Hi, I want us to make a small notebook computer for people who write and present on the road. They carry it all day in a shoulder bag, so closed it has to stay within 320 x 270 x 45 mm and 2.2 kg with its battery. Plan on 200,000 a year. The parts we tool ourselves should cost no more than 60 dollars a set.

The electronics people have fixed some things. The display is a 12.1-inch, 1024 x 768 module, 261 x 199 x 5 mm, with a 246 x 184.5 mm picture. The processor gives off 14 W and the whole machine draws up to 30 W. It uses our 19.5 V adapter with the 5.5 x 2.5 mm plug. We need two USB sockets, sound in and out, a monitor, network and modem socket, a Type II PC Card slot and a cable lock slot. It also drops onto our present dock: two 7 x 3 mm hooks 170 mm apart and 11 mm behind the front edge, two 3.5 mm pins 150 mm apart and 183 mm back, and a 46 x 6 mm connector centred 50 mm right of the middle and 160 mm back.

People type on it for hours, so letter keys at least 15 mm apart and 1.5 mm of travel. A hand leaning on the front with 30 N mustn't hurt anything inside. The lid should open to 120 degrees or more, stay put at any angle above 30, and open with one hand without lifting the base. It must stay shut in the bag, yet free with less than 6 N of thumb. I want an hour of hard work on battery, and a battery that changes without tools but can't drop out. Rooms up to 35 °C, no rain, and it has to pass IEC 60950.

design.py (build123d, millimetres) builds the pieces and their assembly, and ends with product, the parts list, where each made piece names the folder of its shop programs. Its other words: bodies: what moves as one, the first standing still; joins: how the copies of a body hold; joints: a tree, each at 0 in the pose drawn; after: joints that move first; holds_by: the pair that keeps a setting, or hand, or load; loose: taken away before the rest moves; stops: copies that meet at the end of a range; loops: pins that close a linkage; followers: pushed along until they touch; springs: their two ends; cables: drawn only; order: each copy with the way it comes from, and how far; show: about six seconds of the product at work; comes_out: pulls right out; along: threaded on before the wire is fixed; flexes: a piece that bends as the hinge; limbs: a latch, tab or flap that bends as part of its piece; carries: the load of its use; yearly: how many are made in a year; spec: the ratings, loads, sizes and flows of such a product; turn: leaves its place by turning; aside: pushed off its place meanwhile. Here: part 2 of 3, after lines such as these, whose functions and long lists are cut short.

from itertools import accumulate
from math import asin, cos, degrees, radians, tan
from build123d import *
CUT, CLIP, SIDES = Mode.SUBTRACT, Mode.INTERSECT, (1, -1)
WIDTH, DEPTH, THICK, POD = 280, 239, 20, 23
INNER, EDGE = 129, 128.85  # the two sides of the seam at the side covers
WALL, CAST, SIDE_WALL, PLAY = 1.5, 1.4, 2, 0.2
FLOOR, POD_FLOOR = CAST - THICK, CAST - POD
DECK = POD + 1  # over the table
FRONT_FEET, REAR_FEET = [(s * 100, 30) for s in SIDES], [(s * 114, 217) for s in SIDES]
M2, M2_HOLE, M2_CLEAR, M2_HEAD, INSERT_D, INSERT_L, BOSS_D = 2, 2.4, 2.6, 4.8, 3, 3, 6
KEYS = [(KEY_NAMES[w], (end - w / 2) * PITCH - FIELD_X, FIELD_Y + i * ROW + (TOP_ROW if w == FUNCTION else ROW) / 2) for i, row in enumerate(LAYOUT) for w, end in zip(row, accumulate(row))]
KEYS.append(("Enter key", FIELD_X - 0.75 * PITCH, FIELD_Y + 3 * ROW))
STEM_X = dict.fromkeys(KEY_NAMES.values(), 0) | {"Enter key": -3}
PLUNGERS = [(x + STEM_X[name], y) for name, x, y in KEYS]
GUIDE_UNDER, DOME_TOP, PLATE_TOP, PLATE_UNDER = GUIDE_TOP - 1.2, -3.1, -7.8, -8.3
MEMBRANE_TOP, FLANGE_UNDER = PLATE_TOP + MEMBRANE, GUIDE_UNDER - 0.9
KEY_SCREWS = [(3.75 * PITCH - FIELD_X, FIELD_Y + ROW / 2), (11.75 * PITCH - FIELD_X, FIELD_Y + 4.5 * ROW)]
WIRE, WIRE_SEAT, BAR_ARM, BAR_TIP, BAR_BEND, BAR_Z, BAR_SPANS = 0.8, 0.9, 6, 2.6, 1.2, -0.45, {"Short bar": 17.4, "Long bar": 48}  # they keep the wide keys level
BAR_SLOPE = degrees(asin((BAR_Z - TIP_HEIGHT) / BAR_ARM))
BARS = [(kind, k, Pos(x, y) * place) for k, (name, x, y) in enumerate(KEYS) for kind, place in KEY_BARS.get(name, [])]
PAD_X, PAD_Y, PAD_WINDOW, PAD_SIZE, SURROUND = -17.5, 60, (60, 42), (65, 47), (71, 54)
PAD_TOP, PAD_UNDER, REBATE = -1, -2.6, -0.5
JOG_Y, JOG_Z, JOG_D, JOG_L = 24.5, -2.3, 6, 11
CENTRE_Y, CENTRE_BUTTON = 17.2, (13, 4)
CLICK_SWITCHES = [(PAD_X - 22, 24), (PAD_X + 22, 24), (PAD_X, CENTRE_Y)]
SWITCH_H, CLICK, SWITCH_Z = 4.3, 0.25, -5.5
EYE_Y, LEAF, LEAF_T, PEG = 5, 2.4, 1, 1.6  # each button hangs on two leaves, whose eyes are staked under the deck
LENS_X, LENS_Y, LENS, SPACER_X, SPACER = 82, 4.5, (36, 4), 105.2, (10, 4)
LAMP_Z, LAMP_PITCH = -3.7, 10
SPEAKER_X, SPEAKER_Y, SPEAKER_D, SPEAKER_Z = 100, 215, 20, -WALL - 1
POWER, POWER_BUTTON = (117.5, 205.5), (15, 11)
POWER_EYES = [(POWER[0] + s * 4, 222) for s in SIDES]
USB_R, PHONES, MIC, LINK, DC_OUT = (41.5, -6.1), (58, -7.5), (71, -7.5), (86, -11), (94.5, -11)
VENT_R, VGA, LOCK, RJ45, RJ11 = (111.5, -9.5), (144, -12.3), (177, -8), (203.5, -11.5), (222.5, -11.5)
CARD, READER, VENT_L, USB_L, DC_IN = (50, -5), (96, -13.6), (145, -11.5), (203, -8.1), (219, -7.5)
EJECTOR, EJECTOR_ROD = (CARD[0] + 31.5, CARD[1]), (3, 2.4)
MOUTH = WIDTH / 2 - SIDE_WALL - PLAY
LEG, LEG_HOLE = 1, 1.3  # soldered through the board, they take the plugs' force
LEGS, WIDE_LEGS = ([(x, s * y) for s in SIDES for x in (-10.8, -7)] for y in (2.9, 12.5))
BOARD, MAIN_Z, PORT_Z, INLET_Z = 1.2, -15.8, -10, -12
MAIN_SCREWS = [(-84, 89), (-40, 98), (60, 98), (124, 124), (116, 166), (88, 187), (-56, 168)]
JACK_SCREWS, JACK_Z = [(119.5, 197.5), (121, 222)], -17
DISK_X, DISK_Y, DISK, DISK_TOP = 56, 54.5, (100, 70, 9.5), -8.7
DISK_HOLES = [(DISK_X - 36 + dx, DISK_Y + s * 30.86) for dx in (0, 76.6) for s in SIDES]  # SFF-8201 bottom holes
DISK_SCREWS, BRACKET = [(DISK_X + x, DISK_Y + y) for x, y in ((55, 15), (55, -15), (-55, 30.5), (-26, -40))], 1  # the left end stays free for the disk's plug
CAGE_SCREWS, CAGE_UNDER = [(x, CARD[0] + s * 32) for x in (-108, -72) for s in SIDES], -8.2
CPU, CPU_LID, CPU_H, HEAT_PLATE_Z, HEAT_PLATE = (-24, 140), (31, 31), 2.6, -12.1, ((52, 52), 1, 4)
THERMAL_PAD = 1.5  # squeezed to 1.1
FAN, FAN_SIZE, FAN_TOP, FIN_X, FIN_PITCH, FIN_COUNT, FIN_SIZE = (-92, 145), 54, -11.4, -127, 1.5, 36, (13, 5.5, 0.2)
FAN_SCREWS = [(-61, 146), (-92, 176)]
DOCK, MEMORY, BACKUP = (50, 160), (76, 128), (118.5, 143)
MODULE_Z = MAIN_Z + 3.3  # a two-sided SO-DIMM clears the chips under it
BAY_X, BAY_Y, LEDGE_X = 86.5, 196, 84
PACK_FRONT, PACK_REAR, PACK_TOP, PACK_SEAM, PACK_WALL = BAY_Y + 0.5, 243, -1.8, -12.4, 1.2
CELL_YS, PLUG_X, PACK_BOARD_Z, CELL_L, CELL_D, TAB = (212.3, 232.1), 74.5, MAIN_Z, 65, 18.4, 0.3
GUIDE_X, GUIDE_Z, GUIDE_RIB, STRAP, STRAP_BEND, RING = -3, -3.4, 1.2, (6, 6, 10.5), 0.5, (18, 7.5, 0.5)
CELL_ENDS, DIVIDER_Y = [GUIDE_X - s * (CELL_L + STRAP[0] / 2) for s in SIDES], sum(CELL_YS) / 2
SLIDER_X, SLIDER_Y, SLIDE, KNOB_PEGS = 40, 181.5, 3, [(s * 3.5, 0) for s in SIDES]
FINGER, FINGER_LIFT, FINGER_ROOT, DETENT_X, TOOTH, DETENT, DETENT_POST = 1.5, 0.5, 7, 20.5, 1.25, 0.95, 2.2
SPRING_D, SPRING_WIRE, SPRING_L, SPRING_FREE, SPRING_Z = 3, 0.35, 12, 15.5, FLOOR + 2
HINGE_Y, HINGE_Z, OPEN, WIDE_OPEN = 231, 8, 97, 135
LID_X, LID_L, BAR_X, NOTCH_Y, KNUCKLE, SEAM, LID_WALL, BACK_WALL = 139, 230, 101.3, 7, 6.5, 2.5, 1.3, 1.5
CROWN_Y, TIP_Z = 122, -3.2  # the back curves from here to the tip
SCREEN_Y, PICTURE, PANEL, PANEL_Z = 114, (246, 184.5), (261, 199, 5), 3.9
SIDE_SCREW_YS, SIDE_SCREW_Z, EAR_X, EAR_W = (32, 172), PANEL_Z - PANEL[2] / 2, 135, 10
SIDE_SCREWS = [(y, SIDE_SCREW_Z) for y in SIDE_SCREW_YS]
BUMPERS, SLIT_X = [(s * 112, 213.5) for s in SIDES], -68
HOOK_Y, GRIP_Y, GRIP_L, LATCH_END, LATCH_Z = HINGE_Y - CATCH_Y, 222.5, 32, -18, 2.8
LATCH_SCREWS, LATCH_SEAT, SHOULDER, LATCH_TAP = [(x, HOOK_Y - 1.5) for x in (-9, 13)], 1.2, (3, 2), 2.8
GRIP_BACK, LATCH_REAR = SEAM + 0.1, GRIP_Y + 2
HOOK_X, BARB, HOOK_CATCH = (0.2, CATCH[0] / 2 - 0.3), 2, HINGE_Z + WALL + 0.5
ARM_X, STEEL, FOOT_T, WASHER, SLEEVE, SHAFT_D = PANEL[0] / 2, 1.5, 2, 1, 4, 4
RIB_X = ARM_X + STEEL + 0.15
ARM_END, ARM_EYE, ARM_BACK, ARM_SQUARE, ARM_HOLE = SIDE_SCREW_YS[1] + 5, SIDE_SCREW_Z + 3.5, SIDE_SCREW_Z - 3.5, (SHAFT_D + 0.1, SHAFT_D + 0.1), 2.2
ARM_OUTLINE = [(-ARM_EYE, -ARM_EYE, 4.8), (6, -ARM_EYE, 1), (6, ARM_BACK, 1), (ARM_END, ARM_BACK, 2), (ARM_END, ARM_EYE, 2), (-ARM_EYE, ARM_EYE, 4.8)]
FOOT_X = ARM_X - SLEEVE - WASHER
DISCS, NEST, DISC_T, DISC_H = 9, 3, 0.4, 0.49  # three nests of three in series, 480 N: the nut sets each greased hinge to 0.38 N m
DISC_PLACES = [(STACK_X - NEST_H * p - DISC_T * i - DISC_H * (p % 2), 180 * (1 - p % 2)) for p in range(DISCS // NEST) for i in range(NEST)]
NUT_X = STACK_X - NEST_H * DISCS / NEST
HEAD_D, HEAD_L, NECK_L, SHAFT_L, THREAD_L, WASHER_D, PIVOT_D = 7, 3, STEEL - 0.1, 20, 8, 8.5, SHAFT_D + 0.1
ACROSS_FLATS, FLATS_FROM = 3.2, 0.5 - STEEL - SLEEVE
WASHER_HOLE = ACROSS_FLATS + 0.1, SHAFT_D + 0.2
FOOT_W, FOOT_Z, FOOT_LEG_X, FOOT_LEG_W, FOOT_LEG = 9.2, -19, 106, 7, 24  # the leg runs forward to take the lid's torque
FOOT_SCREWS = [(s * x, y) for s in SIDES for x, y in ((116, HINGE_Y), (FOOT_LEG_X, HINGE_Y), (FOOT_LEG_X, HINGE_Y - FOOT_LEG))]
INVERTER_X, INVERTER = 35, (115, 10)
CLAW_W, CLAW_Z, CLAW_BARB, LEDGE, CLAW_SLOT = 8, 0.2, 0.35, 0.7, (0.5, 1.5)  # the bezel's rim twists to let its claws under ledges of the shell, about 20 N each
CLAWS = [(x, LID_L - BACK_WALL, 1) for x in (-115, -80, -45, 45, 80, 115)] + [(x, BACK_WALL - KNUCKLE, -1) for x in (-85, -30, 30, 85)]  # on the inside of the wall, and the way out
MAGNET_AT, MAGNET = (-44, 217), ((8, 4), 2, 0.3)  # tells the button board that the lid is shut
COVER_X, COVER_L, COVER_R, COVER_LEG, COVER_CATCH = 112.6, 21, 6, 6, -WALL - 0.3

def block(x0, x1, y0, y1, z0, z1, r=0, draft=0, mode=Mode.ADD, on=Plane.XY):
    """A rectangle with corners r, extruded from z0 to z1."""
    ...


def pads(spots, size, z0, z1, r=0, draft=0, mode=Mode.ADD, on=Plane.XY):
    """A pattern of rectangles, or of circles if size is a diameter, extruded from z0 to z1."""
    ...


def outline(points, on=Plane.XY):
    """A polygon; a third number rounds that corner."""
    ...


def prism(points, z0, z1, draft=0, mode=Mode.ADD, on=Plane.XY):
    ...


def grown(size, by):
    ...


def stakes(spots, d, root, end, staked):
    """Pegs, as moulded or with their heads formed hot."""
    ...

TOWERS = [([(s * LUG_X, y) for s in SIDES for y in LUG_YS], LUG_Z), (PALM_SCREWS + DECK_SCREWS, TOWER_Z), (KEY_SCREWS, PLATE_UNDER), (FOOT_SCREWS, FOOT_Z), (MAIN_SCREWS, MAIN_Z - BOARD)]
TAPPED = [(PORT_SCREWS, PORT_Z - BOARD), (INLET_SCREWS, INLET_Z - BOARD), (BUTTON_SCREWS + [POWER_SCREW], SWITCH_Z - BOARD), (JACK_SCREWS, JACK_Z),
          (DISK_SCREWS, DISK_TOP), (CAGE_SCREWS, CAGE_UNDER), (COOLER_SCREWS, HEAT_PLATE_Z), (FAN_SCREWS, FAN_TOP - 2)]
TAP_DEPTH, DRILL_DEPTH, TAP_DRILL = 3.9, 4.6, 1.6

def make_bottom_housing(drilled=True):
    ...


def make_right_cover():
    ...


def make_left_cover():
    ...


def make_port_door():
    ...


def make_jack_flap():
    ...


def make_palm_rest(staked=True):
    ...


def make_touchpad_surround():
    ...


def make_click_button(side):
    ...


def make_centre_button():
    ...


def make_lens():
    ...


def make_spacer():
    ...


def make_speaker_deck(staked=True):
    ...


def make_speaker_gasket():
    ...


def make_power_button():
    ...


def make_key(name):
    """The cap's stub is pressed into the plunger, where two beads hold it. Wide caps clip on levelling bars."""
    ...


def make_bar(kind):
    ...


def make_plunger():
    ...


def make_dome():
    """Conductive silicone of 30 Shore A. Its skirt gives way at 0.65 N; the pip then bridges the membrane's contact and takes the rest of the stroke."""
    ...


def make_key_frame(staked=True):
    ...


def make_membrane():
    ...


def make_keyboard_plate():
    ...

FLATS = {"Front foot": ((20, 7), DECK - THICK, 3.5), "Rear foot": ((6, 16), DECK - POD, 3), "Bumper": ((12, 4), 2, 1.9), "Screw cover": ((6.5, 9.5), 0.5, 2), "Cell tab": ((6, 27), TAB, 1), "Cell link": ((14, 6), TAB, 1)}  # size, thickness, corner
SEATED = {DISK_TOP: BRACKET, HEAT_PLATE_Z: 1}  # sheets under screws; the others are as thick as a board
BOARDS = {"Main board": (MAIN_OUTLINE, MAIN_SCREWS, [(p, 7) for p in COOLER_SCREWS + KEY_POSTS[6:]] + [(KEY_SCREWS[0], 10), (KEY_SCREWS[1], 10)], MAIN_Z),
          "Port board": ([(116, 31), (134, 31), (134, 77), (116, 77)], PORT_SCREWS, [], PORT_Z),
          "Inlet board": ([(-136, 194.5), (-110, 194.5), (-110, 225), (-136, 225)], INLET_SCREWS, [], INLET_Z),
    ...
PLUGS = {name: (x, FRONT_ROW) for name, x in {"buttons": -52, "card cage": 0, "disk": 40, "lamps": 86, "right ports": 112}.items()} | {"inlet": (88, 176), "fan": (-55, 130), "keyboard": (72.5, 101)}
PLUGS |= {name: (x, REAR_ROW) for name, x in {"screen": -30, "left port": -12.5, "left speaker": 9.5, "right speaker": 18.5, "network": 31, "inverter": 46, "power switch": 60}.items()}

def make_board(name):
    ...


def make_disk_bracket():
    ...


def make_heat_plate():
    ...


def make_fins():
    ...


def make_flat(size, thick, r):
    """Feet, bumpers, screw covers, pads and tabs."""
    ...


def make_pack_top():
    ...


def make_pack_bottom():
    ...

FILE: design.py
def make_battery_slider():
    """As the release it has a spring on its pin; as the lock it stays at either end by the tooth on its finger."""
    reach, side = PACK_FRONT + PACK_WALL + 0.4 - SLIDER_Y, FINGER / 2
    with BuildPart() as slider:
        block(-10, FINGER_ROOT, -4, 4, 0, 3)
        prism([(FINGER_ROOT, -side), (DETENT_X + TOOTH, -side), (DETENT_X + TOOTH, side), (DETENT_X, side + TOOTH, 0.2), (DETENT_X - TOOTH, side), (FINGER_ROOT, side)], FINGER_LIFT, 3)
        prism([(-2, 4), (1.8, 4), (1.8, reach), (3.8, reach), (3.8, reach + 0.5), (1.3, reach + 3.3), (-2, reach + 3.3)], 0, 2)
        block(-6, 6, -2, 2, 0, -CAST - PLAY)
        block(-1.4, 1.4, -0.8, 0.8, 3, -0.5, mode=CUT)
        pads(KNOB_PEGS, 2.1, -CAST - PLAY, 3, mode=CUT)
        pads([(0, SPRING_Z - FLOOR)], 1.8, -10, -18, on=Plane.YZ)
    return slider.part

def make_battery_knob(staked=True):
    """It slides on the outside of the housing, which takes the finger's pressure."""
    seat = -CAST - PLAY
    with BuildPart() as knob:
        pads([(0, 0)], (19, 7), seat - 1.3, seat, r=2)
        pads([(3 * i, 0) for i in range(-2, 3)], (1.5, 6), seat - 1.3, seat - 2, draft=10)
        stakes(KNOB_PEGS, 2, seat, 3, staked)
    return knob.part


def make_cell_strap():
    """Welded flat across two cells that stand side by side, then folded to bring them in line; made as folded"""
    (span, wide, high), outer = STRAP, STRAP_BEND + TAB
    with BuildPart() as strap:
        prism([(-span / 2, high), (-span / 2, 0, outer), (span / 2, 0, outer), (span / 2, high), (span / 2 - TAB, high), (span / 2 - TAB, TAB, STRAP_BEND), (TAB - span / 2, TAB, STRAP_BEND), (TAB - span / 2, high)],
              -wide / 2, wide / 2, on=Plane.XZ)
    return strap.part


def make_spring():
    with BuildPart() as spring:
        pads([(0, 0)], SPRING_D, 0, SPRING_L)
        pads([(0, 0)], SPRING_D - 2 * SPRING_WIRE, 0, SPRING_L, mode=CUT)
    return spring.part


def lid_plan(inset, z0, z1):
    x, bar, top, low, notch = LID_X - inset, BAR_X - inset, LID_L - inset, inset - KNUCKLE, NOTCH_Y + inset
    prism([(-x, notch), (-bar, notch), (-bar, low), (bar, low), (bar, notch), (x, notch), (x, top, 3 - inset), (-x, top, 3 - inset)], z0, z1, 2)


def lid_back(inset):
    """The crowned back, which rolls round the hinge axis."""
    with BuildPart() as back:
        with BuildSketch(Plane.YZ):
            with BuildLine():
                Line((0, inset - KNUCKLE), (CROWN_Y, inset - KNUCKLE))
                TangentArc((CROWN_Y, inset - KNUCKLE), (LID_L + 1, TIP_Z + inset), tangent=(1, 0))
                Polyline((LID_L + 1, TIP_Z + inset), (LID_L + 1, SEAM), (inset - KNUCKLE - 0.2, SEAM), (inset - KNUCKLE - 0.2, 0))
                RadiusArc((inset - KNUCKLE - 0.2, 0), (0, inset - KNUCKLE), inset - KNUCKLE - 0.2)
            make_face()
        extrude(amount=LID_X + 1, both=True)
        with BuildPart(mode=CLIP):
            lid_plan(inset, SEAM, -8)
        rim = [e for face in back.faces().sort_by(SortBy.AREA)[-3:-1] for e in face.edges()]
        fillet([e for e in rim if e.center().Y > NOTCH_Y + 5 and abs(e.center().Y - CROWN_Y) > 1], 2.2 - inset)
    return back.part


def arm_slots(z0, z1):
    pads([(s * (ARM_X + STEEL / 2), NOTCH_Y) for s in SIDES], (STEEL + 0.6, 5), z0, z1, mode=CUT)

def make_lid_shell(drilled=True):
    with BuildPart() as shell:
        add(lid_back(0))
        add(lid_back(BACK_WALL), mode=CUT)
        with BuildPart() as ribs:
            pads([(s * (RIB_X + EAR_X) / 2, y) for s in SIDES for y in SIDE_SCREW_YS], (EAR_X - RIB_X + 0.2, 8), -8, SEAM, draft=0.6)
            pads(LATCH_SCREWS, 5.6, -8, LATCH_SEAT, draft=1.5)
            pads([(LATCH_END - SPRING_L - 1, HOOK_Y)], (2.2, 6), -8, SEAM, draft=0.6)
            pads([(x, y) for x, y, out in CLAWS], (CLAW_W, 2 * LEDGE), SEAM, -8, draft=-1)
            add(lid_back(0), mode=CLIP)
        pads([(s * (RIB_X + EAR_X) / 2, y) for s in SIDES for y in SIDE_SCREW_YS], (EAR_X - RIB_X, 7.8), SEAM, 4.6)
        pads([(LATCH_END - SPRING_L - 1, HOOK_Y)], (2, 5.8), SEAM, 5)
        pads([(s * (LID_X - 1), y) for s in SIDES for y in SIDE_SCREW_YS], (4, EAR_W + 0.5), SEAM, -2.2, draft=1, mode=CUT)
        if drilled:
            pads([(x, y - out * LEDGE) for x, y, out in CLAWS], (CLAW_W + 0.5, 2 * CLAW_SLOT[0]), CLAW_Z, CLAW_Z - CLAW_SLOT[1], mode=CUT)
            pads(SIDE_SCREWS, 2.4, -EAR_X - 1, EAR_X + 1, mode=CUT, on=Plane.YZ)
            pads(LATCH_SCREWS, M2, LATCH_SEAT - LATCH_TAP, LATCH_SEAT, mode=CUT)
            pads(LATCH_SCREWS, TAP_DRILL, LATCH_SEAT - LATCH_TAP - 0.7, LATCH_SEAT, mode=CUT)
        arm_slots(SEAM, ARM_BACK - PLAY)
        pads([(-BAR_X, 0)], (5, 5), SEAM, -0.4, mode=CUT)  # for the harness
    return shell.part


def lid_front(inset):
    face = KNUCKLE - inset
    with BuildPart() as front:
        lid_plan(inset, SEAM, face)
        prism([(inset - KNUCKLE - 0.2, SEAM), (LID_L + 1, SEAM), (LID_L + 1, face - 2.5), (GRIP_Y - inset / 4, face), (NOTCH_Y + inset, face), (NOTCH_Y + inset, face - 0.8), (inset - KNUCKLE - 0.2, face - 0.8, 3 - inset)],
              -LID_X - 1, LID_X + 1, mode=CLIP, on=Plane.YZ)
    return front.part


def make_bezel():
    under = KNUCKLE - LID_WALL
    with BuildPart() as bezel:
        add(lid_front(0))
        add(lid_front(LID_WALL), mode=CUT)
        pads([(0, SCREEN_Y)], grown(PICTURE, 3.5), under, PANEL_Z)
        pads([(0, SCREEN_Y)], grown(PICTURE, 3.5), KNUCKLE, PANEL_Z + 1, draft=63, mode=CUT)
        pads([(0, SCREEN_Y)], grown(PICTURE, 0.36), PANEL_Z, KNUCKLE, mode=CUT)
        for s in SIDES:  # ears for the side screws
            for y in SIDE_SCREW_YS:
                block(s * (EAR_X + 0.1), s * LID_X, y - EAR_W / 2, y + EAR_W / 2, SEAM, -2, draft=0.5)
                block(s * (EAR_X + 0.1), s * (LID_X - 1), y - EAR_W / 2, y + EAR_W / 2, SEAM, under)
            pads(SIDE_SCREWS, 4.4, s * (EAR_X + 1.5), s * LID_X, mode=CUT, on=Plane.YZ)
            pads(SIDE_SCREWS, 2.4, s * EAR_X, s * LID_X, mode=CUT, on=Plane.YZ)
        pads([(SLIT_X + LAMP_PITCH * (i - 1.5), 1.5) for i in range(4)], (1.2, 9), under - 0.8, KNUCKLE, mode=CUT)
        pads([(SLIT_X + s * 21, 3) for s in SIDES], (2, 5), under - 0.8, SEAM + 0.5)  # carry the lamp board
        pads([(0, GRIP_Y + 5)], (GRIP_L + SLIDE + 0.8, 10), SEAM, KNUCKLE, mode=CUT)
        block(HOOK_X[0] - SLIDE - 0.4, HOOK_X[1] + BARB + 0.4, HOOK_Y - 1.7, GRIP_Y + 1, under - 1, KNUCKLE, mode=CUT)
        pads(BUMPERS, (12.4, 4.4), KNUCKLE - 0.4, KNUCKLE, r=2.2, mode=CUT)
        for x, y, out in CLAWS:
            leg, root = -LEDGE - 0.1, under - 0.9
            prism([(y + out * u, z) for u, z in ((0.5, root), (0.5, SEAM), (leg, SEAM), (leg, CLAW_Z), (CLAW_BARB - LEDGE, CLAW_Z), (CLAW_BARB - LEDGE, CLAW_Z - 0.3), (leg - 0.2, CLAW_Z - 1.4), (leg - 0.95, CLAW_Z - 1.4), (leg - 1.1, root + 0.5))],
                  x - CLAW_W / 2, x + CLAW_W / 2, on=Plane.YZ)
        arm_slots(SEAM, under)
        pads([(-BAR_X, 0)], (5, 5), SEAM, SEAM + 1, mode=CUT)
    return bezel.part


def make_latch():
    """Two shoulder screws guide and stop it, and carry the hook's pull into the lid shell."""
    back, face, under, (heel, toe) = LATCH_SEAT + 0.1, LATCH_SEAT + SHOULDER[1] - PLAY, 4.3, HOOK_X
    with BuildPart() as latch:
        block(LATCH_END, 20, HOOK_Y - 5, LATCH_REAR, back, face)
        block(LATCH_END, LATCH_END + 2.4, HOOK_Y - 2, HOOK_Y + 2, face, under)
        block(heel - 2, toe + 4, HOOK_Y - 3, GRIP_Y + 0.5, face, under)
        pads([(x + SLIDE / 2, y) for x, y in LATCH_SCREWS], (SHOULDER[0] + 0.3 + SLIDE, SHOULDER[0] + 0.3), back, face, r=2, mode=CUT)
        prism([(GRIP_Y + 0.3, GRIP_BACK), (LID_L + 0.4, GRIP_BACK), (LID_L + 0.4, 4.4), (GRIP_Y + 0.3, 6.2)], (SLIDE - GRIP_L) / 2, (SLIDE + GRIP_L) / 2, on=Plane.YZ)
        for i in range(-3, 4):
            prism([(GRIP_Y + 1, 5), (LID_L, GRIP_BACK), (LID_L + 1.4, GRIP_BACK), (LID_L + 1.4, 4.9), (GRIP_Y + 1, 6.8)], SLIDE / 2 + 3.6 * i - 0.8, SLIDE / 2 + 3.6 * i + 0.8, on=Plane.YZ)
        prism([(heel, under), (toe, under), (toe, HOOK_CATCH), (toe + BARB, HOOK_CATCH), (toe + BARB, HOOK_CATCH + 0.5), (toe - 0.4, HOOK_CATCH + 3.4), (heel + 1.8, HOOK_CATCH + 3.4), (heel, HOOK_CATCH)],
              -HOOK_Y - 1.3, -HOOK_Y + 1.3, on=Plane.XZ)
        block(toe, toe + BARB + 0.4, HOOK_Y - 1.5, HOOK_Y + 1.5, back, under, mode=CUT)  # lets the core form the barb
        pads([(HOOK_Y, LATCH_Z)], 1.8, LATCH_END, LATCH_END - 8, on=Plane.YZ)
    return latch.part


def make_hinge_arm():
    with BuildPart() as arm:
        prism(ARM_OUTLINE, 0, STEEL)
        pads([(0, 0)], ARM_SQUARE, 0, STEEL, r=0.8, mode=CUT)
        pads(SIDE_SCREWS, ARM_HOLE, 0, STEEL, mode=CUT)
    return arm.part


def make_hinge_shaft(ground=True):
    """The square under its knurled head keys it to the arm; its flats turn the washers, so that no friction reaches the nut."""
    with BuildPart() as shaft:
        pads([(0, 0)], HEAD_D, 0, HEAD_L)
        pads([(0, 0)], (SHAFT_D, SHAFT_D), 0, -NECK_L, r=0.8)
        pads([(0, 0)], SHAFT_D, 0, -SHAFT_L)
        if ground:
            pads([(s * (ACROSS_FLATS + SHAFT_D) / 2, 0) for s in SIDES], (SHAFT_D, SHAFT_D), FLATS_FROM, -SHAFT_L, mode=CUT)
    return shaft.part


def make_friction_washer():
    with BuildPart() as washer:
        pads([(0, 0)], WASHER_D, 0, WASHER)
        pads([(0, 0)], WASHER_HOLE, 0, WASHER, r=0.8, mode=CUT)
    return washer.part


# The foot's upright round the axis: the lid shell meets its nose when wide open.
_wall = Vector(NOTCH_Y, 0).rotate(Axis.Z, 180 - WIDE_OPEN)
NOSE = [tuple(_wall + Vector(0, -b).rotate(Axis.Z, 180 - WIDE_OPEN))[:2] for b in (5.5, 1)]
FOOT_HEAD = [(FOOT_W / 2, -5, 1), (NOSE[0][0], NOSE[0][1] - 2, 0.8), NOSE[0], NOSE[1], (2, 5.4, 3), (-FOOT_W / 2, 5.4, 4.5)]
FOOT_TOE, FOOT_FRONT, FOOT_BEND = FOOT_LEG_X - FOOT_LEG_W / 2, HINGE_Y - FOOT_LEG - 4, 1.5 * FOOT_T


def make_hinge_foot(side):
    knee, outer = FOOT_Z + FOOT_T + FOOT_BEND, FOOT_T + FOOT_BEND
    with BuildPart() as foot:
        prism([(HINGE_Y - FOOT_W / 2, knee), (HINGE_Y + FOOT_W / 2, knee)] + [(HINGE_Y + p[0], HINGE_Z + p[1], *p[2:]) for p in FOOT_HEAD], FOOT_X - FOOT_T, FOOT_X, on=Plane.YZ)
        prism([(FOOT_TOE, FOOT_Z), (FOOT_X, FOOT_Z, outer), (FOOT_X, knee + 1), (FOOT_X - FOOT_T, knee + 1), (FOOT_X - FOOT_T, FOOT_Z + FOOT_T, FOOT_BEND), (FOOT_TOE, FOOT_Z + FOOT_T)], -HINGE_Y - FOOT_W / 2, -HINGE_Y + FOOT_W / 2, on=Plane.XZ)
        pads([(HINGE_Y, HINGE_Z)], PIVOT_D, FOOT_X - FOOT_T, FOOT_X, mode=CUT, on=Plane.YZ)
        block(FOOT_TOE, FOOT_TOE + FOOT_LEG_W, FOOT_FRONT, HINGE_Y, FOOT_Z, FOOT_Z + FOOT_T)
        pads(FOOT_SCREWS[:3], M2, FOOT_Z, FOOT_Z + FOOT_T, mode=CUT)
        if side < 0:
            mirror(about=Plane.YZ, mode=Mode.REPLACE)
    return foot.part


def make_hinge_cover():
    inner, catch = COVER_R - 1.2, COVER_CATCH
    with BuildPart() as cover:
        for r, mode, long in ((COVER_R, Mode.ADD, COVER_L), (inner, CUT, COVER_L + 2)):
            prism([(-r, 0), (r, 0), (r - 0.15, HINGE_Z + r, r - 0.3), (0.15 - r, HINGE_Z + r, r - 0.3)], -long / 2, long / 2, mode=mode, on=Plane.YZ)
        pads([(0, 0)], (COVER_L, 3 * COVER_R), 0, 2 * HINGE_Z, draft=0.7, mode=CLIP)
        for s in SIDES:  # legs snap under the deck
            prism([(s * y, z) for y, z in ((inner, 0), (COVER_R, 0), (COVER_R, catch), (COVER_R + 0.45, catch), (COVER_R + 0.45, catch - 0.3), (inner + 0.8, catch - 1.5), (inner, catch - 1.5))], -COVER_LEG / 2, COVER_LEG / 2, on=Plane.YZ)
    return cover.part


def make_hinge_cap():
    """Pressed on the head of the shaft; z runs along the axis, from the outer face inward."""
    long, head = LID_X - FOOT_X - 1, LID_X - ARM_X - STEEL
    with BuildPart() as cap:
        prism([(KNUCKLE, NOTCH_Y - 0.1), (-KNUCKLE, NOTCH_Y - 0.1), (-KNUCKLE, -KNUCKLE, KNUCKLE - 0.1), (KNUCKLE, -KNUCKLE, KNUCKLE - 0.1)], long, 0, 0.7)
        prism([(5.3, NOTCH_Y + 1), (-5.3, NOTCH_Y + 1), (-5.3, -5.3, 5.2), (5.3, -5.3, 5.2)], long, head - 0.3, 0.7, CUT)
        block(-5.2, 5.2, HEAD_D / 2 + 1.2, NOTCH_Y + 1, head, WALL, draft=0.7, mode=CUT)
        pads([(0, 0)], HEAD_D - 0.1, head, head - HEAD_L - 0.1, mode=CUT)
        pads([(0, 0)], HEAD_D - 0.5, head, WALL, draft=1, mode=CUT)
        pads([(0, 0)], 8.5, 0, 0.3, mode=CUT)
    return cap.part


# Bought parts
def make_screw(d, length):
    with BuildPart() as screw:
        head = {2: 4, 3: 5.6}[d] / 2
        revolve(outline([(0, -length), (d / 2, -length), (d / 2, 0), (head, 0), (head, 0.35 * d), (0.6 * head, 0.8 * d), (0, 0.8 * d)], Plane.XZ), Axis.Z)
        for size in ((d, 0.25 * d), (0.25 * d, d)):
            pads([(0, 0)], size, 0.3 * d, d, mode=CUT)
    return screw.part


def make_shoulder_screw():
    (d, high), long = SHOULDER, LATCH_TAP - 0.6
    with BuildPart() as screw:
        revolve(outline([(0, -long), (M2 / 2, -long), (M2 / 2, 0), (d / 2, 0), (d / 2, high), (d, high), (d, high + 1), (0, high + 1)], Plane.XZ), Axis.Z)
        for size in ((2, 0.5), (0.5, 2)):
            pads([(0, 0)], size, high, high + 1, mode=CUT)
    return screw.part


def make_tube(outside, bore, z0, z1):
    """Inserts and sleeves."""
    with BuildPart() as tube:
        pads([(0, 0)], outside, z0, z1)
        pads([(0, 0)], bore, z0, z1, mode=CUT)
    return tube.part


def make_nut():
    with BuildPart() as nut:
        with BuildSketch():
            RegularPolygon(3.5, 6, major_radius=False)
        extrude(amount=3.2)
        pads([(0, 0)], 6.6, 3.2, 5, draft=15)
        pads([(0, 0)], SHAFT_D, 0, 5, mode=CUT)
    return nut.part


def make_disc_spring():
    """Free height 0.6, drawn pressed down to 0.49."""
    with BuildPart() as disc:
        revolve(outline([(4, 0), (4, DISC_T), (2.1, DISC_H), (2.1, DISC_H - DISC_T)], Plane.XZ), Axis.Z)
    return disc.part


def make_speaker():
    with BuildPart() as speaker:
        revolve(outline([(0, -4), (5, -4), (5, -2.5), (7.7, -2.5), (8.1, -1), (SPEAKER_D / 2, -1), (SPEAKER_D / 2, 0), (8.4, 0), (3.6, -1.2), (0, -0.4)], Plane.XZ), Axis.Z)
    return speaker.part


def make_switch():
    with BuildPart() as switch:
        pads([(0, 0)], (6, 6), 0, 3.5)
        pads([(0, s * 2.25) for s in SIDES], (9, 0.7), 0, 0.3)
        pads([(0, 0)], 3.7, 2.2, 3.5, mode=CUT)
    return switch.part


def make_switch_button():
    with BuildPart() as button:
        pads([(0, 0)], 3.5, 2.7, SWITCH_H)
    return button.part


def make_jog_frame():
    with BuildPart() as frame:
        pads([(s * (JOG_L / 2 + 0.95), 0) for s in SIDES], (1.5, JOG_D), SWITCH_Z, -0.5)
        pads([(0, s * (JOG_D - 0.6) / 2) for s in SIDES], (JOG_L + 1, 0.6), SWITCH_Z, SWITCH_Z + 0.8)
        pads([(0, JOG_Z)], 1.6, -JOG_L, JOG_L, mode=CUT, on=Plane.YZ)
    return frame.part


def make_jog_roller():
    with BuildPart() as roller:
        with BuildSketch(Plane.YZ):
            Circle(JOG_D / 2)
            with PolarLocations(JOG_D / 2, 14):
                Circle(0.3, mode=CUT)
        extrude(amount=JOG_L / 2, both=True)
        pads([(0, 0)], 1.5, -JOG_L / 2 - 1.5, JOG_L / 2 + 1.5, on=Plane.YZ)
    return roller.part


def make_socket(body, below, mouth, deep, tongue=None, legs=()):
    """It stands on a board that lies below its axis; its nose reaches through the wall, toward +x."""
    (length, width, above), nose = body, SIDE_WALL - 0.3
    with BuildPart() as socket:
        block(-length, 0, -width / 2, width / 2, -below, above)
        pads([(0, 0)], grown(mouth, 0.3) if isinstance(mouth, tuple) else mouth + 1.4, 0, nose, on=Plane.YZ)
        pads([(0, 0)], mouth, nose, nose - deep, mode=CUT, on=Plane.YZ)
        if tongue:
            pads([(0, tongue[1])], tongue[0], nose - deep, nose - 0.5, on=Plane.YZ)
        if legs:
            pads(legs, LEG, -below, -below - BOARD - 0.4)
    return socket.part


def make_battery_contacts(plug):
    """Eight blades on the main board, or their socket in the pack."""
    blades, front = [(PLUG_X + 1.6 * (i - 3.5), BAY_Y) for i in range(8)], PACK_FRONT + 0.3
    with BuildPart() as contacts:
        block(PLUG_X - 7, PLUG_X + 7, *((BAY_Y - 9, BAY_Y - 3) if plug else (front, front + 7)), MAIN_Z, MAIN_Z + 5)
        if plug:
            pads(blades, (0.5, 9), MAIN_Z + 1, MAIN_Z + 4)
        else:
            pads(blades, (0.6, 11), MAIN_Z + 0.8, MAIN_Z + 4.2, mode=CUT)
            pads([(x, MAIN_Z + 2.5) for x, y in blades], (1.5, 4.2), -front, -front - 1, draft=24, mode=CUT, on=Plane.XZ)  # funnels
    return contacts.part


def make_monitor_socket():
    """DE-15, with 4-40 posts 25 apart."""
    with BuildPart() as socket:
        block(-12, -4.6, -15.4, 15.4, MAIN_Z - VGA[1], 4)
        pads(WIDE_LEGS, LEG, MAIN_Z - VGA[1], MAIN_Z - VGA[1] - BOARD - 0.4)
        prism([(-8.15, 3.95, 2), (-6.8, -3.95, 2), (6.8, -3.95, 2), (8.15, 3.95, 2)], -4.6, 1, on=Plane.YZ)
        pads([(s * 12.5, 0) for s in SIDES], 5, -4.6, 0.2, on=Plane.YZ)
        pads([(s * 12.5, 0) for s in SIDES], 2.8, -4, 1, mode=CUT, on=Plane.YZ)
        pads([(2.29 * (i - 2) + (0.57 if j else -0.57), 1.98 * j) for i in range(5) for j in (-1, 0, 1)], 1.1, -4, 1, mode=CUT, on=Plane.YZ)
    return socket.part


def make_network_jack():
    with BuildPart() as jack:
        block(123, MOUTH, RJ45[0] - 7.5, RJ45[0] + 7.5, -19, -3)
        block(126, MOUTH, RJ45[0], RJ11[0] + 6.5, -18, -5)
        pads([(x + 2, y) for x, y in JACK_SCREWS], (10, 5), JACK_Z, JACK_Z + BOARD)
        pads(JACK_SCREWS, 2.4, JACK_Z, JACK_Z + BOARD, mode=CUT)
        for spot, mouth, deep in ((RJ45, (8.4, 11.9), 13.5), (RJ11, (9.9, 7), 10.5)):  # RJ-45 on its side, RJ-11
            pads([spot], mouth, MOUTH, MOUTH - deep, mode=CUT, on=Plane.YZ)
    return jack.part


def make_card_cage():
    with BuildPart() as cage:
        block(-INNER + 1, -53.5, CARD[0] - 28.5, CARD[0] + 28.5, CAGE_UNDER, -1.9)
        pads([EJECTOR], (6.2, 4), -INNER + 1, -114, on=Plane.YZ)
        pads([EJECTOR], grown(EJECTOR_ROD, 0.1), -INNER, -115, mode=CUT, on=Plane.YZ)
        pads([CARD], (54.4, 5.3), -INNER, -54.4, mode=CUT, on=Plane.YZ)
        pads(CAGE_SCREWS, (6, 7.2), CAGE_UNDER, CAGE_UNDER + BOARD)
        pads(CAGE_SCREWS, 2.4, CAGE_UNDER, CAGE_UNDER + BOARD, mode=CUT)
    return cage.part


def make_card_ejector():
    with BuildPart() as ejector:
        pads([EJECTOR], EJECTOR_ROD, -WIDTH / 2, -115, on=Plane.YZ)
    return ejector.part


def make_disk():
    with BuildPart() as disk:
        pads([(DISK_X, DISK_Y)], DISK[:2], DISK_TOP - DISK[2], DISK_TOP, r=2)
        pads(DISK_HOLES, 3, DISK_TOP - 4, DISK_TOP, mode=CUT)
    return disk.part


def make_processor():
    with BuildPart() as cpu:
        pads([(0, 0)], (35, 35), 0, CPU_H - 0.8)
        pads([(0, 0)], CPU_LID, 0, CPU_H, r=1)
    return cpu.part


def make_memory_socket():
    with BuildPart() as socket:
        pads([(MEMORY[0], MEMORY[1] - 3.5)], (70, 35), MAIN_Z, MAIN_Z + 5.6)
        pads([(MEMORY[0], MEMORY[1] - 7)], (66.6, 32), MAIN_Z, MAIN_Z + 5.6, mode=CUT)  # its arms clip the module in
        pads([(MEMORY[0], MEMORY[1] - 4)], (67.6, 32), MODULE_Z, MODULE_Z + 1, mode=CUT)
    return socket.part


def make_memory():
    with BuildPart() as module:
        pads([(MEMORY[0], MEMORY[1] - 4)], (67.6, 31.75), MODULE_Z, MODULE_Z + 1)
        pads([(MEMORY[0] + 15 * (i - 1.5), MEMORY[1] - 5) for i in range(4)], (11, 22), MODULE_Z + 1, MODULE_Z + 2.1)
    return module.part


def make_blower():
    """Air enters from below and leaves toward the fins."""
    with BuildPart() as blower:
        pads([FAN], (FAN_SIZE, FAN_SIZE), FLOOR + PLAY, FAN_TOP, r=3)
        pads([FAN], FAN_SIZE - 4, FLOOR + 0.8, FAN_TOP - 0.6, mode=CUT)
        block(FAN[0] - FAN_SIZE, FAN[0], FAN[1] - 23, FAN[1] + 23, FLOOR + 0.8, FAN_TOP - 0.6, mode=CUT)
        pads([FAN], 40, FLOOR, FLOOR + 1, mode=CUT)
        pads([FAN], 16, FLOOR + 1.2, FAN_TOP)
        with BuildSketch(Plane.XY.offset(FLOOR + 1.2)), Locations(FAN), PolarLocations(15, 13):
            Rectangle(15, 0.6)
        extrude(amount=5)
        for spot, size in zip(FAN_SCREWS, ((8.4, 6), (6, 8.4))):
            pads([spot], size, FAN_TOP - 2, FAN_TOP - 2 + BOARD)
        pads(FAN_SCREWS, 2.4, FAN_TOP - 2, FAN_TOP, mode=CUT)
    return blower.part

def make_heat_pipe():
    with BuildPart() as pipe:
        with BuildSketch(Plane.XY.offset(HEAT_PLATE_Z + 1)):
            with BuildLine():
                FilletPolyline((CPU[0] + 20, CPU[1] + 5), (FIN_X, FAN[1] - 30), (FIN_X, FAN[1] + 27), radius=18)
            trace(line_width=8)
        extrude(amount=2)
    return pipe.part


def make_cell():
    with BuildPart() as cell:
        pads([(0, 0)], CELL_D, 0, CELL_L - 1.2)
        pads([(0, 0)], 6.6, 0, CELL_L)
    return cell.part


def make_panel():
    with BuildPart() as panel:
        pads([(0, SCREEN_Y)], PANEL[:2], PANEL_Z - PANEL[2], PANEL_Z)
        for s in SIDES:
            pads(SIDE_SCREWS, M2, s * ARM_X, s * (ARM_X - 3), mode=CUT, on=Plane.YZ)
    return panel.part


BASE = Pos(0, 0, DECK)
LID = BASE * Pos(0, HINGE_Y, HINGE_Z) * Rot(180 - OPEN, 0, 0)
SWITCHES = [BASE * Pos(*p, SWITCH_Z) * Rot(0, 0, 90 * (p == POWER)) for p in CLICK_SWITCHES + [POWER]]
CELL_Z = PACK_WALL - POD + CELL_D / 2 + 0.05
CELLS = [BASE * Pos(GUIDE_X + s * x, y, CELL_Z) * Rot(0, 90 * s, 0) for s, y in zip(SIDES, CELL_YS) for x in (-CELL_L - STRAP[0] / 2, STRAP[0] / 2)]
LAMP_Y = LENS_Y + 1.7


def on_axis(s, x, y=0, z=0):
    """Across the lid, with z pointing outward."""
    return LID * Pos(s * x, y, z) * Rot(0, 90 * s, 0)


def in_wall(s, port):
    return BASE * Pos(s * MOUTH, *port) * Rot(0, 0, 90 - 90 * s)


def board_place(name):
    return BASE * Pos(0, 0, BOARDS[name][3] - BOARD)


def key_places(name):
    return [BASE * Pos(x, y) for kind, x, y in KEYS if kind == name]


def bar_places(name):
    return [BASE * place * Pos(0, 0, BAR_Z) * Rot(BAR_SLOPE, 0, 0) for kind, _, place in BARS if kind == name]


def from_below(spots, top):
    return [BASE * Pos(*p, top) * Rot(180, 0, 0) for p in spots]


if __name__ == "__main__":
    keys = {name: make_key(name) for name in STEM_X}
    bars = {kind: make_bar(kind) for kind in BAR_SPANS}
    boards = {name: make_board(name) for name in BOARDS}
    plunger, dome, spring, slider, speaker, cell = make_plunger(), make_dome(), make_spring(), make_battery_slider(), make_speaker(), make_cell()
    short, middle, long, disk_screw, insert = make_screw(2, 4), make_screw(2, 5), make_screw(2, 8), make_screw(3, 4), make_tube(INSERT_D, M2, -INSERT_L, 0)
    switch, switch_button = make_switch(), make_switch_button()
    usb = make_socket((12.5, 13.2, 2.9), 3.9, (12.5, 5.1), 9, ((11.1, 1.8), 1))  # USB-A
    jack = make_socket((13, 6.1, 2.5), 2.5, 3.6, 14)  # 3.5 mm jack
    link = make_socket((12, 7, 2.6), 4.8, (5.5, 3.6), 6, ((3.4, 1), 0), LEGS)  # IEEE 1394, 4 pins
    arm, shaft, washer, disc, nut, sleeve = make_hinge_arm(), make_hinge_shaft(), make_friction_washer(), make_disc_spring(), make_nut(), make_tube(8, 4.2, 0, SLEEVE)
    cap, cover, gasket, shoulder_screw = make_hinge_cap(), make_hinge_cover(), make_speaker_gasket(), make_shoulder_screw()
    knob, strap, ring, solder_nut = make_battery_knob(), make_cell_strap(), make_tube(*RING[:2], 0, RING[2]), make_tube(4.4, M2, 0, 2.5)
    front_foot, rear_foot, bumper, screw_cover, cell_link = (make_flat(*FLATS[name]) for name in ("Front foot", "Rear foot", "Bumper", "Screw cover", "Cell link"))
    assembly = Compound(children=[
        BASE * make_bottom_housing(),  # Bottom housing-1
        BASE * make_right_cover(),  # Right cover-1
        BASE * make_left_cover(),  # Left cover-1
        BASE * make_port_door(),  # Port door-1
        BASE * make_jack_flap(),  # Jack flap-1
        *[Pos(*p) * front_foot for p in FRONT_FEET],  # Front foot
        *[Pos(*p) * rear_foot for p in REAR_FEET],  # Rear foot
        BASE * make_palm_rest(),  # Palm rest-1
        BASE * Pos(PAD_X, PAD_Y, PAD_UNDER) * make_flat(PAD_SIZE, PAD_TOP - PAD_UNDER, 0.5),  # Touchpad-1
        BASE * Pos(PAD_X, PAD_Y) * make_touchpad_surround(),  # Touchpad surround-1
        BASE * make_click_button(-1),  # Left button-1
        BASE * make_click_button(1),  # Right button-1
        BASE * Pos(PAD_X, CENTRE_Y) * make_centre_button(),  # Centre button-1
        BASE * Pos(PAD_X, JOG_Y) * make_jog_frame(),  # Jog frame-1
        BASE * Pos(PAD_X, JOG_Y, JOG_Z) * make_jog_roller(),  # Jog roller-1
        BASE * Pos(LENS_X, LENS_Y) * make_lens(),  # Lens-1
        BASE * Pos(SPACER_X, LENS_Y) * make_spacer(),  # Spacer-1
        BASE * make_speaker_deck(),  # Speaker deck-1
        *[BASE * Pos(s * SPEAKER_X, SPEAKER_Y, SPEAKER_Z) * gasket for s in SIDES],  # Speaker gasket
        *[BASE * Pos(s * SPEAKER_X, SPEAKER_Y, SPEAKER_Z) * speaker for s in SIDES],  # Speaker
        BASE * Pos(*POWER) * make_power_button(),  # Power button-1
        *[place * switch for place in SWITCHES],  # Switch
        *[place * switch_button for place in SWITCHES],  # Switch button
        BASE * make_keyboard_plate(),  # Keyboard plate-1
        BASE * Pos(0, 0, PLATE_TOP) * make_membrane(),  # Membrane-1
        BASE * make_key_frame(),  # Key frame-1
        *[BASE * Pos(x, y, MEMBRANE_TOP) * dome for x, y in PLUNGERS],  # Dome
        *[BASE * Pos(x, y) * plunger for x, y in PLUNGERS],  # Plunger
        *[place * keys["Key"] for place in key_places("Key")],  # Key
        *[place * keys["Narrow key"] for place in key_places("Narrow key")],  # Narrow key
        *[place * keys["Function key"] for place in key_places("Function key")],  # Function key
        *[place * keys["Tab key"] for place in key_places("Tab key")],  # Tab key
        *[place * keys["Lock key"] for place in key_places("Lock key")],  # Lock key
        *[place * keys["Shift key"] for place in key_places("Shift key")],  # Shift key
        *[place * keys["Space bar"] for place in key_places("Space bar")],  # Space bar
        *[place * keys["Enter key"] for place in key_places("Enter key")],  # Enter key
        *[place * bars["Short bar"] for place in bar_places("Short bar")],  # Short bar
        *[place * bars["Long bar"] for place in bar_places("Long bar")],  # Long bar
        board_place("Main board") * boards["Main board"],  # Main board-1
        board_place("Port board") * boards["Port board"],  # Port board-1
        board_place("Inlet board") * boards["Inlet board"],  # Inlet board-1
        board_place("Button board") * boards["Button board"],  # Button board-1
        board_place("Power board") * boards["Power board"],  # Power board-1
        board_place("Pack board") * boards["Pack board"],  # Pack board-1
        BASE * Pos(LENS_X, LAMP_Y, LAMP_Z - BOARD) * boards["Lamp board"],  # Lamp board-1
        LID * Pos(SLIT_X, 1, SEAM + 0.5 - BOARD) * boards["Lamp board"],  # Lamp board-2
        in_wall(1, USB_R) * usb,  # USB socket-1
        in_wall(-1, USB_L) * usb,  # USB socket-2
        *[in_wall(1, port) * jack for port in (PHONES, MIC)],  # Audio jack
        in_wall(1, LINK) * link,  # Link socket-1
        in_wall(1, DC_OUT) * make_socket((12, 7, 2.6), 4.8, (5, 4), 6, ((1, 3), 0), LEGS),  # Power outlet-1
        in_wall(1, VGA) * make_monitor_socket(),  # Monitor socket-1
        in_wall(-1, DC_IN) * make_socket((12, 9, 4.5), 4.5, 6, 9.5, (2.4, 0), LEGS),  # Power inlet-1
        in_wall(-1, READER) * make_socket((44, 23, 2), 2.2, (21.6, 2.8), 42),  # Card reader-1
        BASE * make_network_jack(),  # Network jack-1
        BASE * make_card_cage(),  # Card cage-1
        BASE * make_card_ejector(),  # Card ejector-1
        BASE * Pos(*DOCK, -THICK) * make_flat((46, 6), MAIN_Z - BOARD + THICK, 0.5),  # Dock connector-1
        BASE * Pos(*BACKUP, MAIN_Z) * make_flat((11.5, 22), 5, 5.75),  # Backup battery-1
        BASE * Pos(*CPU, MAIN_Z) * make_processor(),  # Processor-1
        BASE * make_memory_socket(),  # Memory socket-1
        BASE * make_memory(),  # Memory module-1
        BASE * make_disk(),  # Disk-1
        BASE * Pos(0, 0, DISK_TOP) * make_disk_bracket(),  # Disk bracket-1
        BASE * make_blower(),  # Blower-1
        BASE * Pos(*CPU, HEAT_PLATE_Z) * Rot(180, 0, 0) * make_flat(CPU_LID, THERMAL_PAD, 1),  # Thermal pad-1
        BASE * Pos(0, 0, HEAT_PLATE_Z) * make_heat_plate(),  # Heat plate-1
        BASE * make_heat_pipe(),  # Heat pipe-1
        BASE * Pos(FIN_X + FIN_SIZE[0] / 2, FAN[1] - (FIN_COUNT - 1) * FIN_PITCH / 2, HEAT_PLATE_Z + 1 - FIN_SIZE[1]) * Rot(0, 0, 90) * make_fins(),  # Fins-1
        BASE * make_battery_contacts(True),  # Battery plug-1
        BASE * make_battery_contacts(False),  # Battery socket-1
        BASE * make_pack_bottom(),  # Pack bottom-1
        BASE * make_pack_top(),  # Pack top-1
        *[place * cell for place in CELLS],  # Cell
        *[place * Pos(0, 0, CELL_L - 1.2) * ring for place in CELLS],  # Cell ring
        BASE * Pos(CELL_ENDS[0], DIVIDER_Y, CELL_Z) * Rot(0, -90, 0) * make_flat(*FLATS["Cell tab"]),  # Cell tab-1
        *[BASE * Pos(CELL_ENDS[1], y, CELL_Z + 2) * Rot(0, 90, 0) * cell_link for y in CELL_YS],  # Cell link
        *[BASE * Pos(GUIDE_X, y, CELL_Z - 8) * strap for y in CELL_YS],  # Cell strap
        BASE * Pos(CELL_ENDS[1], CELL_YS[1] + 6, CELL_Z + 1) * Rot(0, 90, 0) * make_flat((4, 2), 1.2, 1),  # Thermistor-1
        *[BASE * Pos(s * SLIDER_X, SLIDER_Y, FLOOR) * slider for s in SIDES],  # Battery slider
        *[BASE * Pos(s * SLIDER_X, SLIDER_Y, FLOOR) * knob for s in SIDES],  # Battery knob
        BASE * Pos(SLIDER_X - 10, SLIDER_Y, SPRING_Z) * Rot(0, -90, 0) * spring,  # Spring-1
        on_axis(-1, -LATCH_END, HOOK_Y, LATCH_Z) * spring,  # Spring-2
        LID * make_lid_shell(),  # Lid shell-1
        LID * make_bezel(),  # Bezel-1
        LID * make_panel(),  # Display panel-1
        LID * Pos(INVERTER_X, 6, BACK_WALL - KNUCKLE) * make_flat(INVERTER, 5, 0.5),  # Inverter-1
        LID * make_latch(),  # Latch-1
        LID * Pos(*MAGNET_AT, KNUCKLE - LID_WALL - MAGNET[1]) * make_flat(*MAGNET),  # Magnet-1
        *[LID * Pos(*p, LATCH_SEAT) * shoulder_screw for p in LATCH_SCREWS],  # Latch screw
        *[LID * Pos(*p, KNUCKLE - 0.4) * bumper for p in BUMPERS],  # Bumper
        *[on_axis(s, LID_X, y, SIDE_SCREW_Z) * screw_cover for s in SIDES for y in SIDE_SCREW_YS],  # Screw cover
        *[LID * Plane.YZ.offset(x).location * arm for x in (ARM_X, -ARM_X - STEEL)],  # Hinge arm
        *[on_axis(s, ARM_X + STEEL) * shaft for s in SIDES],  # Hinge shaft
        *[on_axis(s, ARM_X - SLEEVE) * sleeve for s in SIDES],  # Hinge sleeve
        *[on_axis(s, x) * washer for x in (FOOT_X, FOOT_X - FOOT_T - WASHER) for s in SIDES],  # Friction washer
        *[on_axis(s, x) * Rot(turn, 0, 0) * disc for x, turn in DISC_PLACES for s in SIDES],  # Disc spring
        *[on_axis(s, NUT_X) * Rot(180, 0, 0) * nut for s in SIDES],  # Hinge nut
        *[on_axis(s, LID_X) * Rot(0, 180, 0) * cap for s in SIDES],  # Hinge cap
        BASE * make_hinge_foot(1),  # Right hinge foot-1
        BASE * make_hinge_foot(-1),  # Left hinge foot-1
        *[BASE * Pos(s * COVER_X, HINGE_Y) * cover for s in SIDES],  # Hinge cover
        *[place * insert for spots, top in TOWERS[:2] for place in from_below(spots, top)],  # Insert
        *[place * insert for place in from_below(KEY_SCREWS, MEMBRANE_TOP)],  # Insert
        *[place * short for spots, top in TOWERS[:2] + TOWERS[3:4] for place in from_below(spots, top - CAST)],  # Case screw
        *[place * middle for place in from_below(KEY_SCREWS, PLATE_UNDER - CAST)],  # Keyboard screw
        *[place * middle for place in from_below(MAIN_SCREWS, MAIN_Z - BOARD - CAST)],  # Board screw
        *[BASE * Pos(*p, MAIN_Z) * solder_nut for p in MAIN_SCREWS],  # Solder nut
        *[BASE * Pos(*p, top + SEATED.get(top, BOARD)) * short for spots, top in TAPPED for p in spots],  # Screw
        *[BASE * Pos(*p, DISK_TOP + BRACKET) * disk_screw for p in DISK_HOLES],  # Disk screw
        *[on_axis(s, EAR_X + 1.5, y, SIDE_SCREW_Z) * long for s in SIDES for y in SIDE_SCREW_YS],  # Lid screw
    ])


def at(x, y, z, frame=BASE):
    return list((frame * Pos(x, y, z)).position)


def copies(name, last, first=1):
    return [f"{name}-{n}" for n in range(first, last + 1)]


def put(names, way=None, travel=30):
    return {"put": [n if n[0] == "@" or n[-1].isdigit() else n + "-1" for n in names], **({"from": way, "travel": travel} if way else {})}


def cable(d, colour, points, in_lid=(), body="base"):
    path = [(body, at(*p)) for p in points] + [("lid", at(*p, LID)) for p in in_lid]
    ways = [list((Vector(ahead[1]) - Vector(behind[1])).normalized()) for behind, ahead in zip(path[:1] + path, path[1:] + path[-1:])]
    return {"d": d, "finish": f"{colour} plastic", "through": [[*p, way] for p, way in zip(path, ways)]}


def plug(name, dx=0):
    """Out of a socket on the main board, toward its nearer edge."""
    x, y = PLUGS[name]
    return [(x + dx, y, MAIN_Z + 1)] + ([(x + dx, y + 5.5, MAIN_Z + 2), (x + dx, 185 + dx, -11)] if y > CPU[1] else [(x + dx, y - 5.5, MAIN_Z + 2)])


def through_hinge(name, n, *in_lid):
    lane = 1.3 * (n - 1)
    return cable(1.2, "black", plug(name, lane) + [(-50, 185 + lane, -10.5), (-92, 187 + lane, -10.5), (-101 + lane, 197, -8.5), (-101 + lane, 220, -8.5), (-108, HINGE_Y + lane, -4), (-107, HINGE_Y + lane, HINGE_Z - 2)],
                 [(-BAR_X, lane, 1), (-92, 2 + lane, -2.5), *in_lid])


UP, DOWN, RIGHT, LEFT, REAR, FRONT = [0, 0, 1], [0, 0, -1], [1, 0, 0], [-1, 0, 0], [0, 1, 0], [0, -1, 0]
FACE = list(Vector(UP).rotate(Axis.X, 180 - OPEN))
BEHIND, OUT = [-v for v in FACE], {1: RIGHT, 2: LEFT}
CAPS = [f"{name}-{sum(k[0] == name for k in KEYS[:i + 1])}" for i, (name, x, y) in enumerate(KEYS)]
BAR_COPIES = [f"{kind}-{sum(b[0] == kind for b in BARS[:i + 1])}" for i, (kind, _, place) in enumerate(BARS)]

STEM_COUNT, TAPPED_ENDS = len(PLUNGERS), list(accumulate(len(spots) for spots, top in TAPPED))
PORT_S, INLET_S, SWITCH_S, JACK_S, DISK_S, CAGE_S, COOLER_S, FAN_S = (copies("Screw", end, start + 1) for start, end in zip([0] + TAPPED_ENDS, TAPPED_ENDS))
INSERTS = {"Right cover-1": copies("Insert", 3), "Left cover-1": copies("Insert", 6, 4), "Palm rest-1": copies("Insert", 12, 7), "Speaker deck-1": copies("Insert", 16, 13), "Key frame-1": copies("Insert", 18, 17)}
SOLDERED = {"Main board-1": ["Processor-1", "Memory socket-1", "Card reader-1", "Link socket-1", "Power outlet-1", "Monitor socket-1", "Battery plug-1", "Backup battery-1"] + copies("Solder nut", len(MAIN_SCREWS)),
            "Port board-1": ["USB socket-1", "Audio jack-1", "Audio jack-2"], "Inlet board-1": ["USB socket-2", "Power inlet-1"], "Pack board-1": ["Battery socket-1"],
            "Button board-1": copies("Switch", 3) + ["Jog frame-1"], "Power board-1": ["Switch-4"]}
STRING = ["Cell link-2", "Cell-3", "Cell strap-2", "Cell-4", "Cell tab-1", "Cell-1", "Cell strap-1", "Cell-2", "Cell link-1"]  # from minus to plus, 14.8 V
BUTTONS = ["Left button", "Right button", "Centre button", "Power button"]
BUTTON_ROOTS = [(EYE_Y + 2, spot, LEFT) for spot in CLICK_SWITCHES] + [(POWER_EYES[0][1] - 2, POWER, RIGHT)]  # where the leaves bend, the switch, the axis
CLICKS = {name.lower(): round(degrees(CLICK / abs(y - root)), 2) for name, (root, (x, y), axis) in zip(BUTTONS, BUTTON_ROOTS)}
SILVER, GREY, DARK = "#cfd0d8 plastic", "#b4b6c2 plastic", "#4a4b52 plastic"
MADE = [("aluminium A380", "#cfd0d8 paint", ["Bottom housing", "Lid shell"]),
        ("PC-ABS V0", SILVER, ["Right cover", "Left cover", "Palm rest", "Speaker deck", "Bezel", "Pack top", "Pack bottom", "Hinge cover"]),
        ("PC-ABS V0", GREY, BUTTONS + ["Battery knob"]), ("ABS", SILVER, ["Hinge cap", "Spacer"]), ("ABS", GREY, ["Touchpad surround"]), ("ABS", "#ececf0 plastic", list(STEM_X)), ("ABS", DARK, ["Key frame"]),
        ("acetal (POM)", GREY, ["Plunger", "Latch", "Battery slider"]), ("PC", "clear", ["Lens"]), ("card", "card", ["Cell ring"]), ("TPE", SILVER, ["Port door", "Jack flap"]),
        ("silicone", GREY, ["Dome"]), ("rubber", GREY, ["Front foot", "Rear foot", "Bumper", "Screw cover"]), ("foam", DARK, ["Speaker gasket"]),
        ("aluminium 5052-H32", "aluminium", ["Keyboard plate", "Disk bracket"]), ("copper", "copper", ["Heat plate", "Fins"]), ("steel DC01", "nickel", ["Cell tab", "Cell link", "Cell strap"]), ("stainless steel 304", "stainless steel", list(BAR_SPANS)),
        ("steel C45", "blackened steel", ["Hinge arm", "Right hinge foot", "Left hinge foot"]), ("bolt steel 23MnB4", "blackened steel", ["Hinge shaft"]),
        ("spring steel", "nickel", ["Friction washer"]), ("spring steel", "steel", ["Spring"]), ("FR4", "green", [*BOARDS, "Membrane"])]
CAGE = "PC Card connector, Type II, with push-push ejector and flex cable"
BOUGHT = {"Display panel": ("12.1 inch TFT display module 1024 x 768 with backlight, in its steel frame, 3.3 V 1.2 W", "#dfe3e6 plastic", "stainless steel", 340),  # glass in that frame
          "Inverter": ("backlight inverter module in an insulating sleeve, 8 to 20 V 4 W", "green", "FR4", 10),
          "Touchpad": ("touchpad module 65 x 47, 5 V", "#dcdde3 plastic", "FR4", 9),
          "Jog frame": ("roller encoder 6 x 11, 14 detents", DARK, "pa6", 0.4), "Jog roller": ("roller encoder 6 x 11, 14 detents", DARK, "pom", 0.4),
          "Switch": ("tactile switch 6 x 6 x 4.3, surface mount, 1.6 N", "black plastic", "pa6", 0.25), "Switch button": ("tactile switch 6 x 6 x 4.3, surface mount, 1.6 N", GREY, "pom", 0.03),
          "Speaker": ("notebook loudspeaker 20 mm, 8 ohm, 1 W", "black plastic", "zinc steel", 2.5),
          "USB socket": ("USB-A socket, surface mount", "nickel", "steel", 2), "Audio jack": ("audio jack socket 3.5 mm, stereo, surface mount", "black plastic", "pa6", 0.8),
          "Link socket": ("IEEE 1394 socket, 4 pins", "nickel", "steel", 1), "Power outlet": ("DC outlet socket, 2 pins, 5 V 1 A", "black plastic", "pa6", 0.6),
          "Monitor socket": ("DE-15 socket, slim", DARK, "steel", 6), "Power inlet": ("DC barrel socket 5.5 x 2.5, low profile, 24 V 5 A", "black plastic", "pa6", 2),
          "Card reader": ("memory card socket 21.5 x 2.8", "nickel", "steel", 4), "Network jack": ("RJ-45 and RJ-11 jack with harness", "black plastic", "pa6", 7),
          "Card cage": (CAGE, "nickel", "steel", 18), "Card ejector": (CAGE, DARK, "pom", 0.3), "Dock connector": ("dock connector, 100 pins", "black plastic", "pa6", 3),
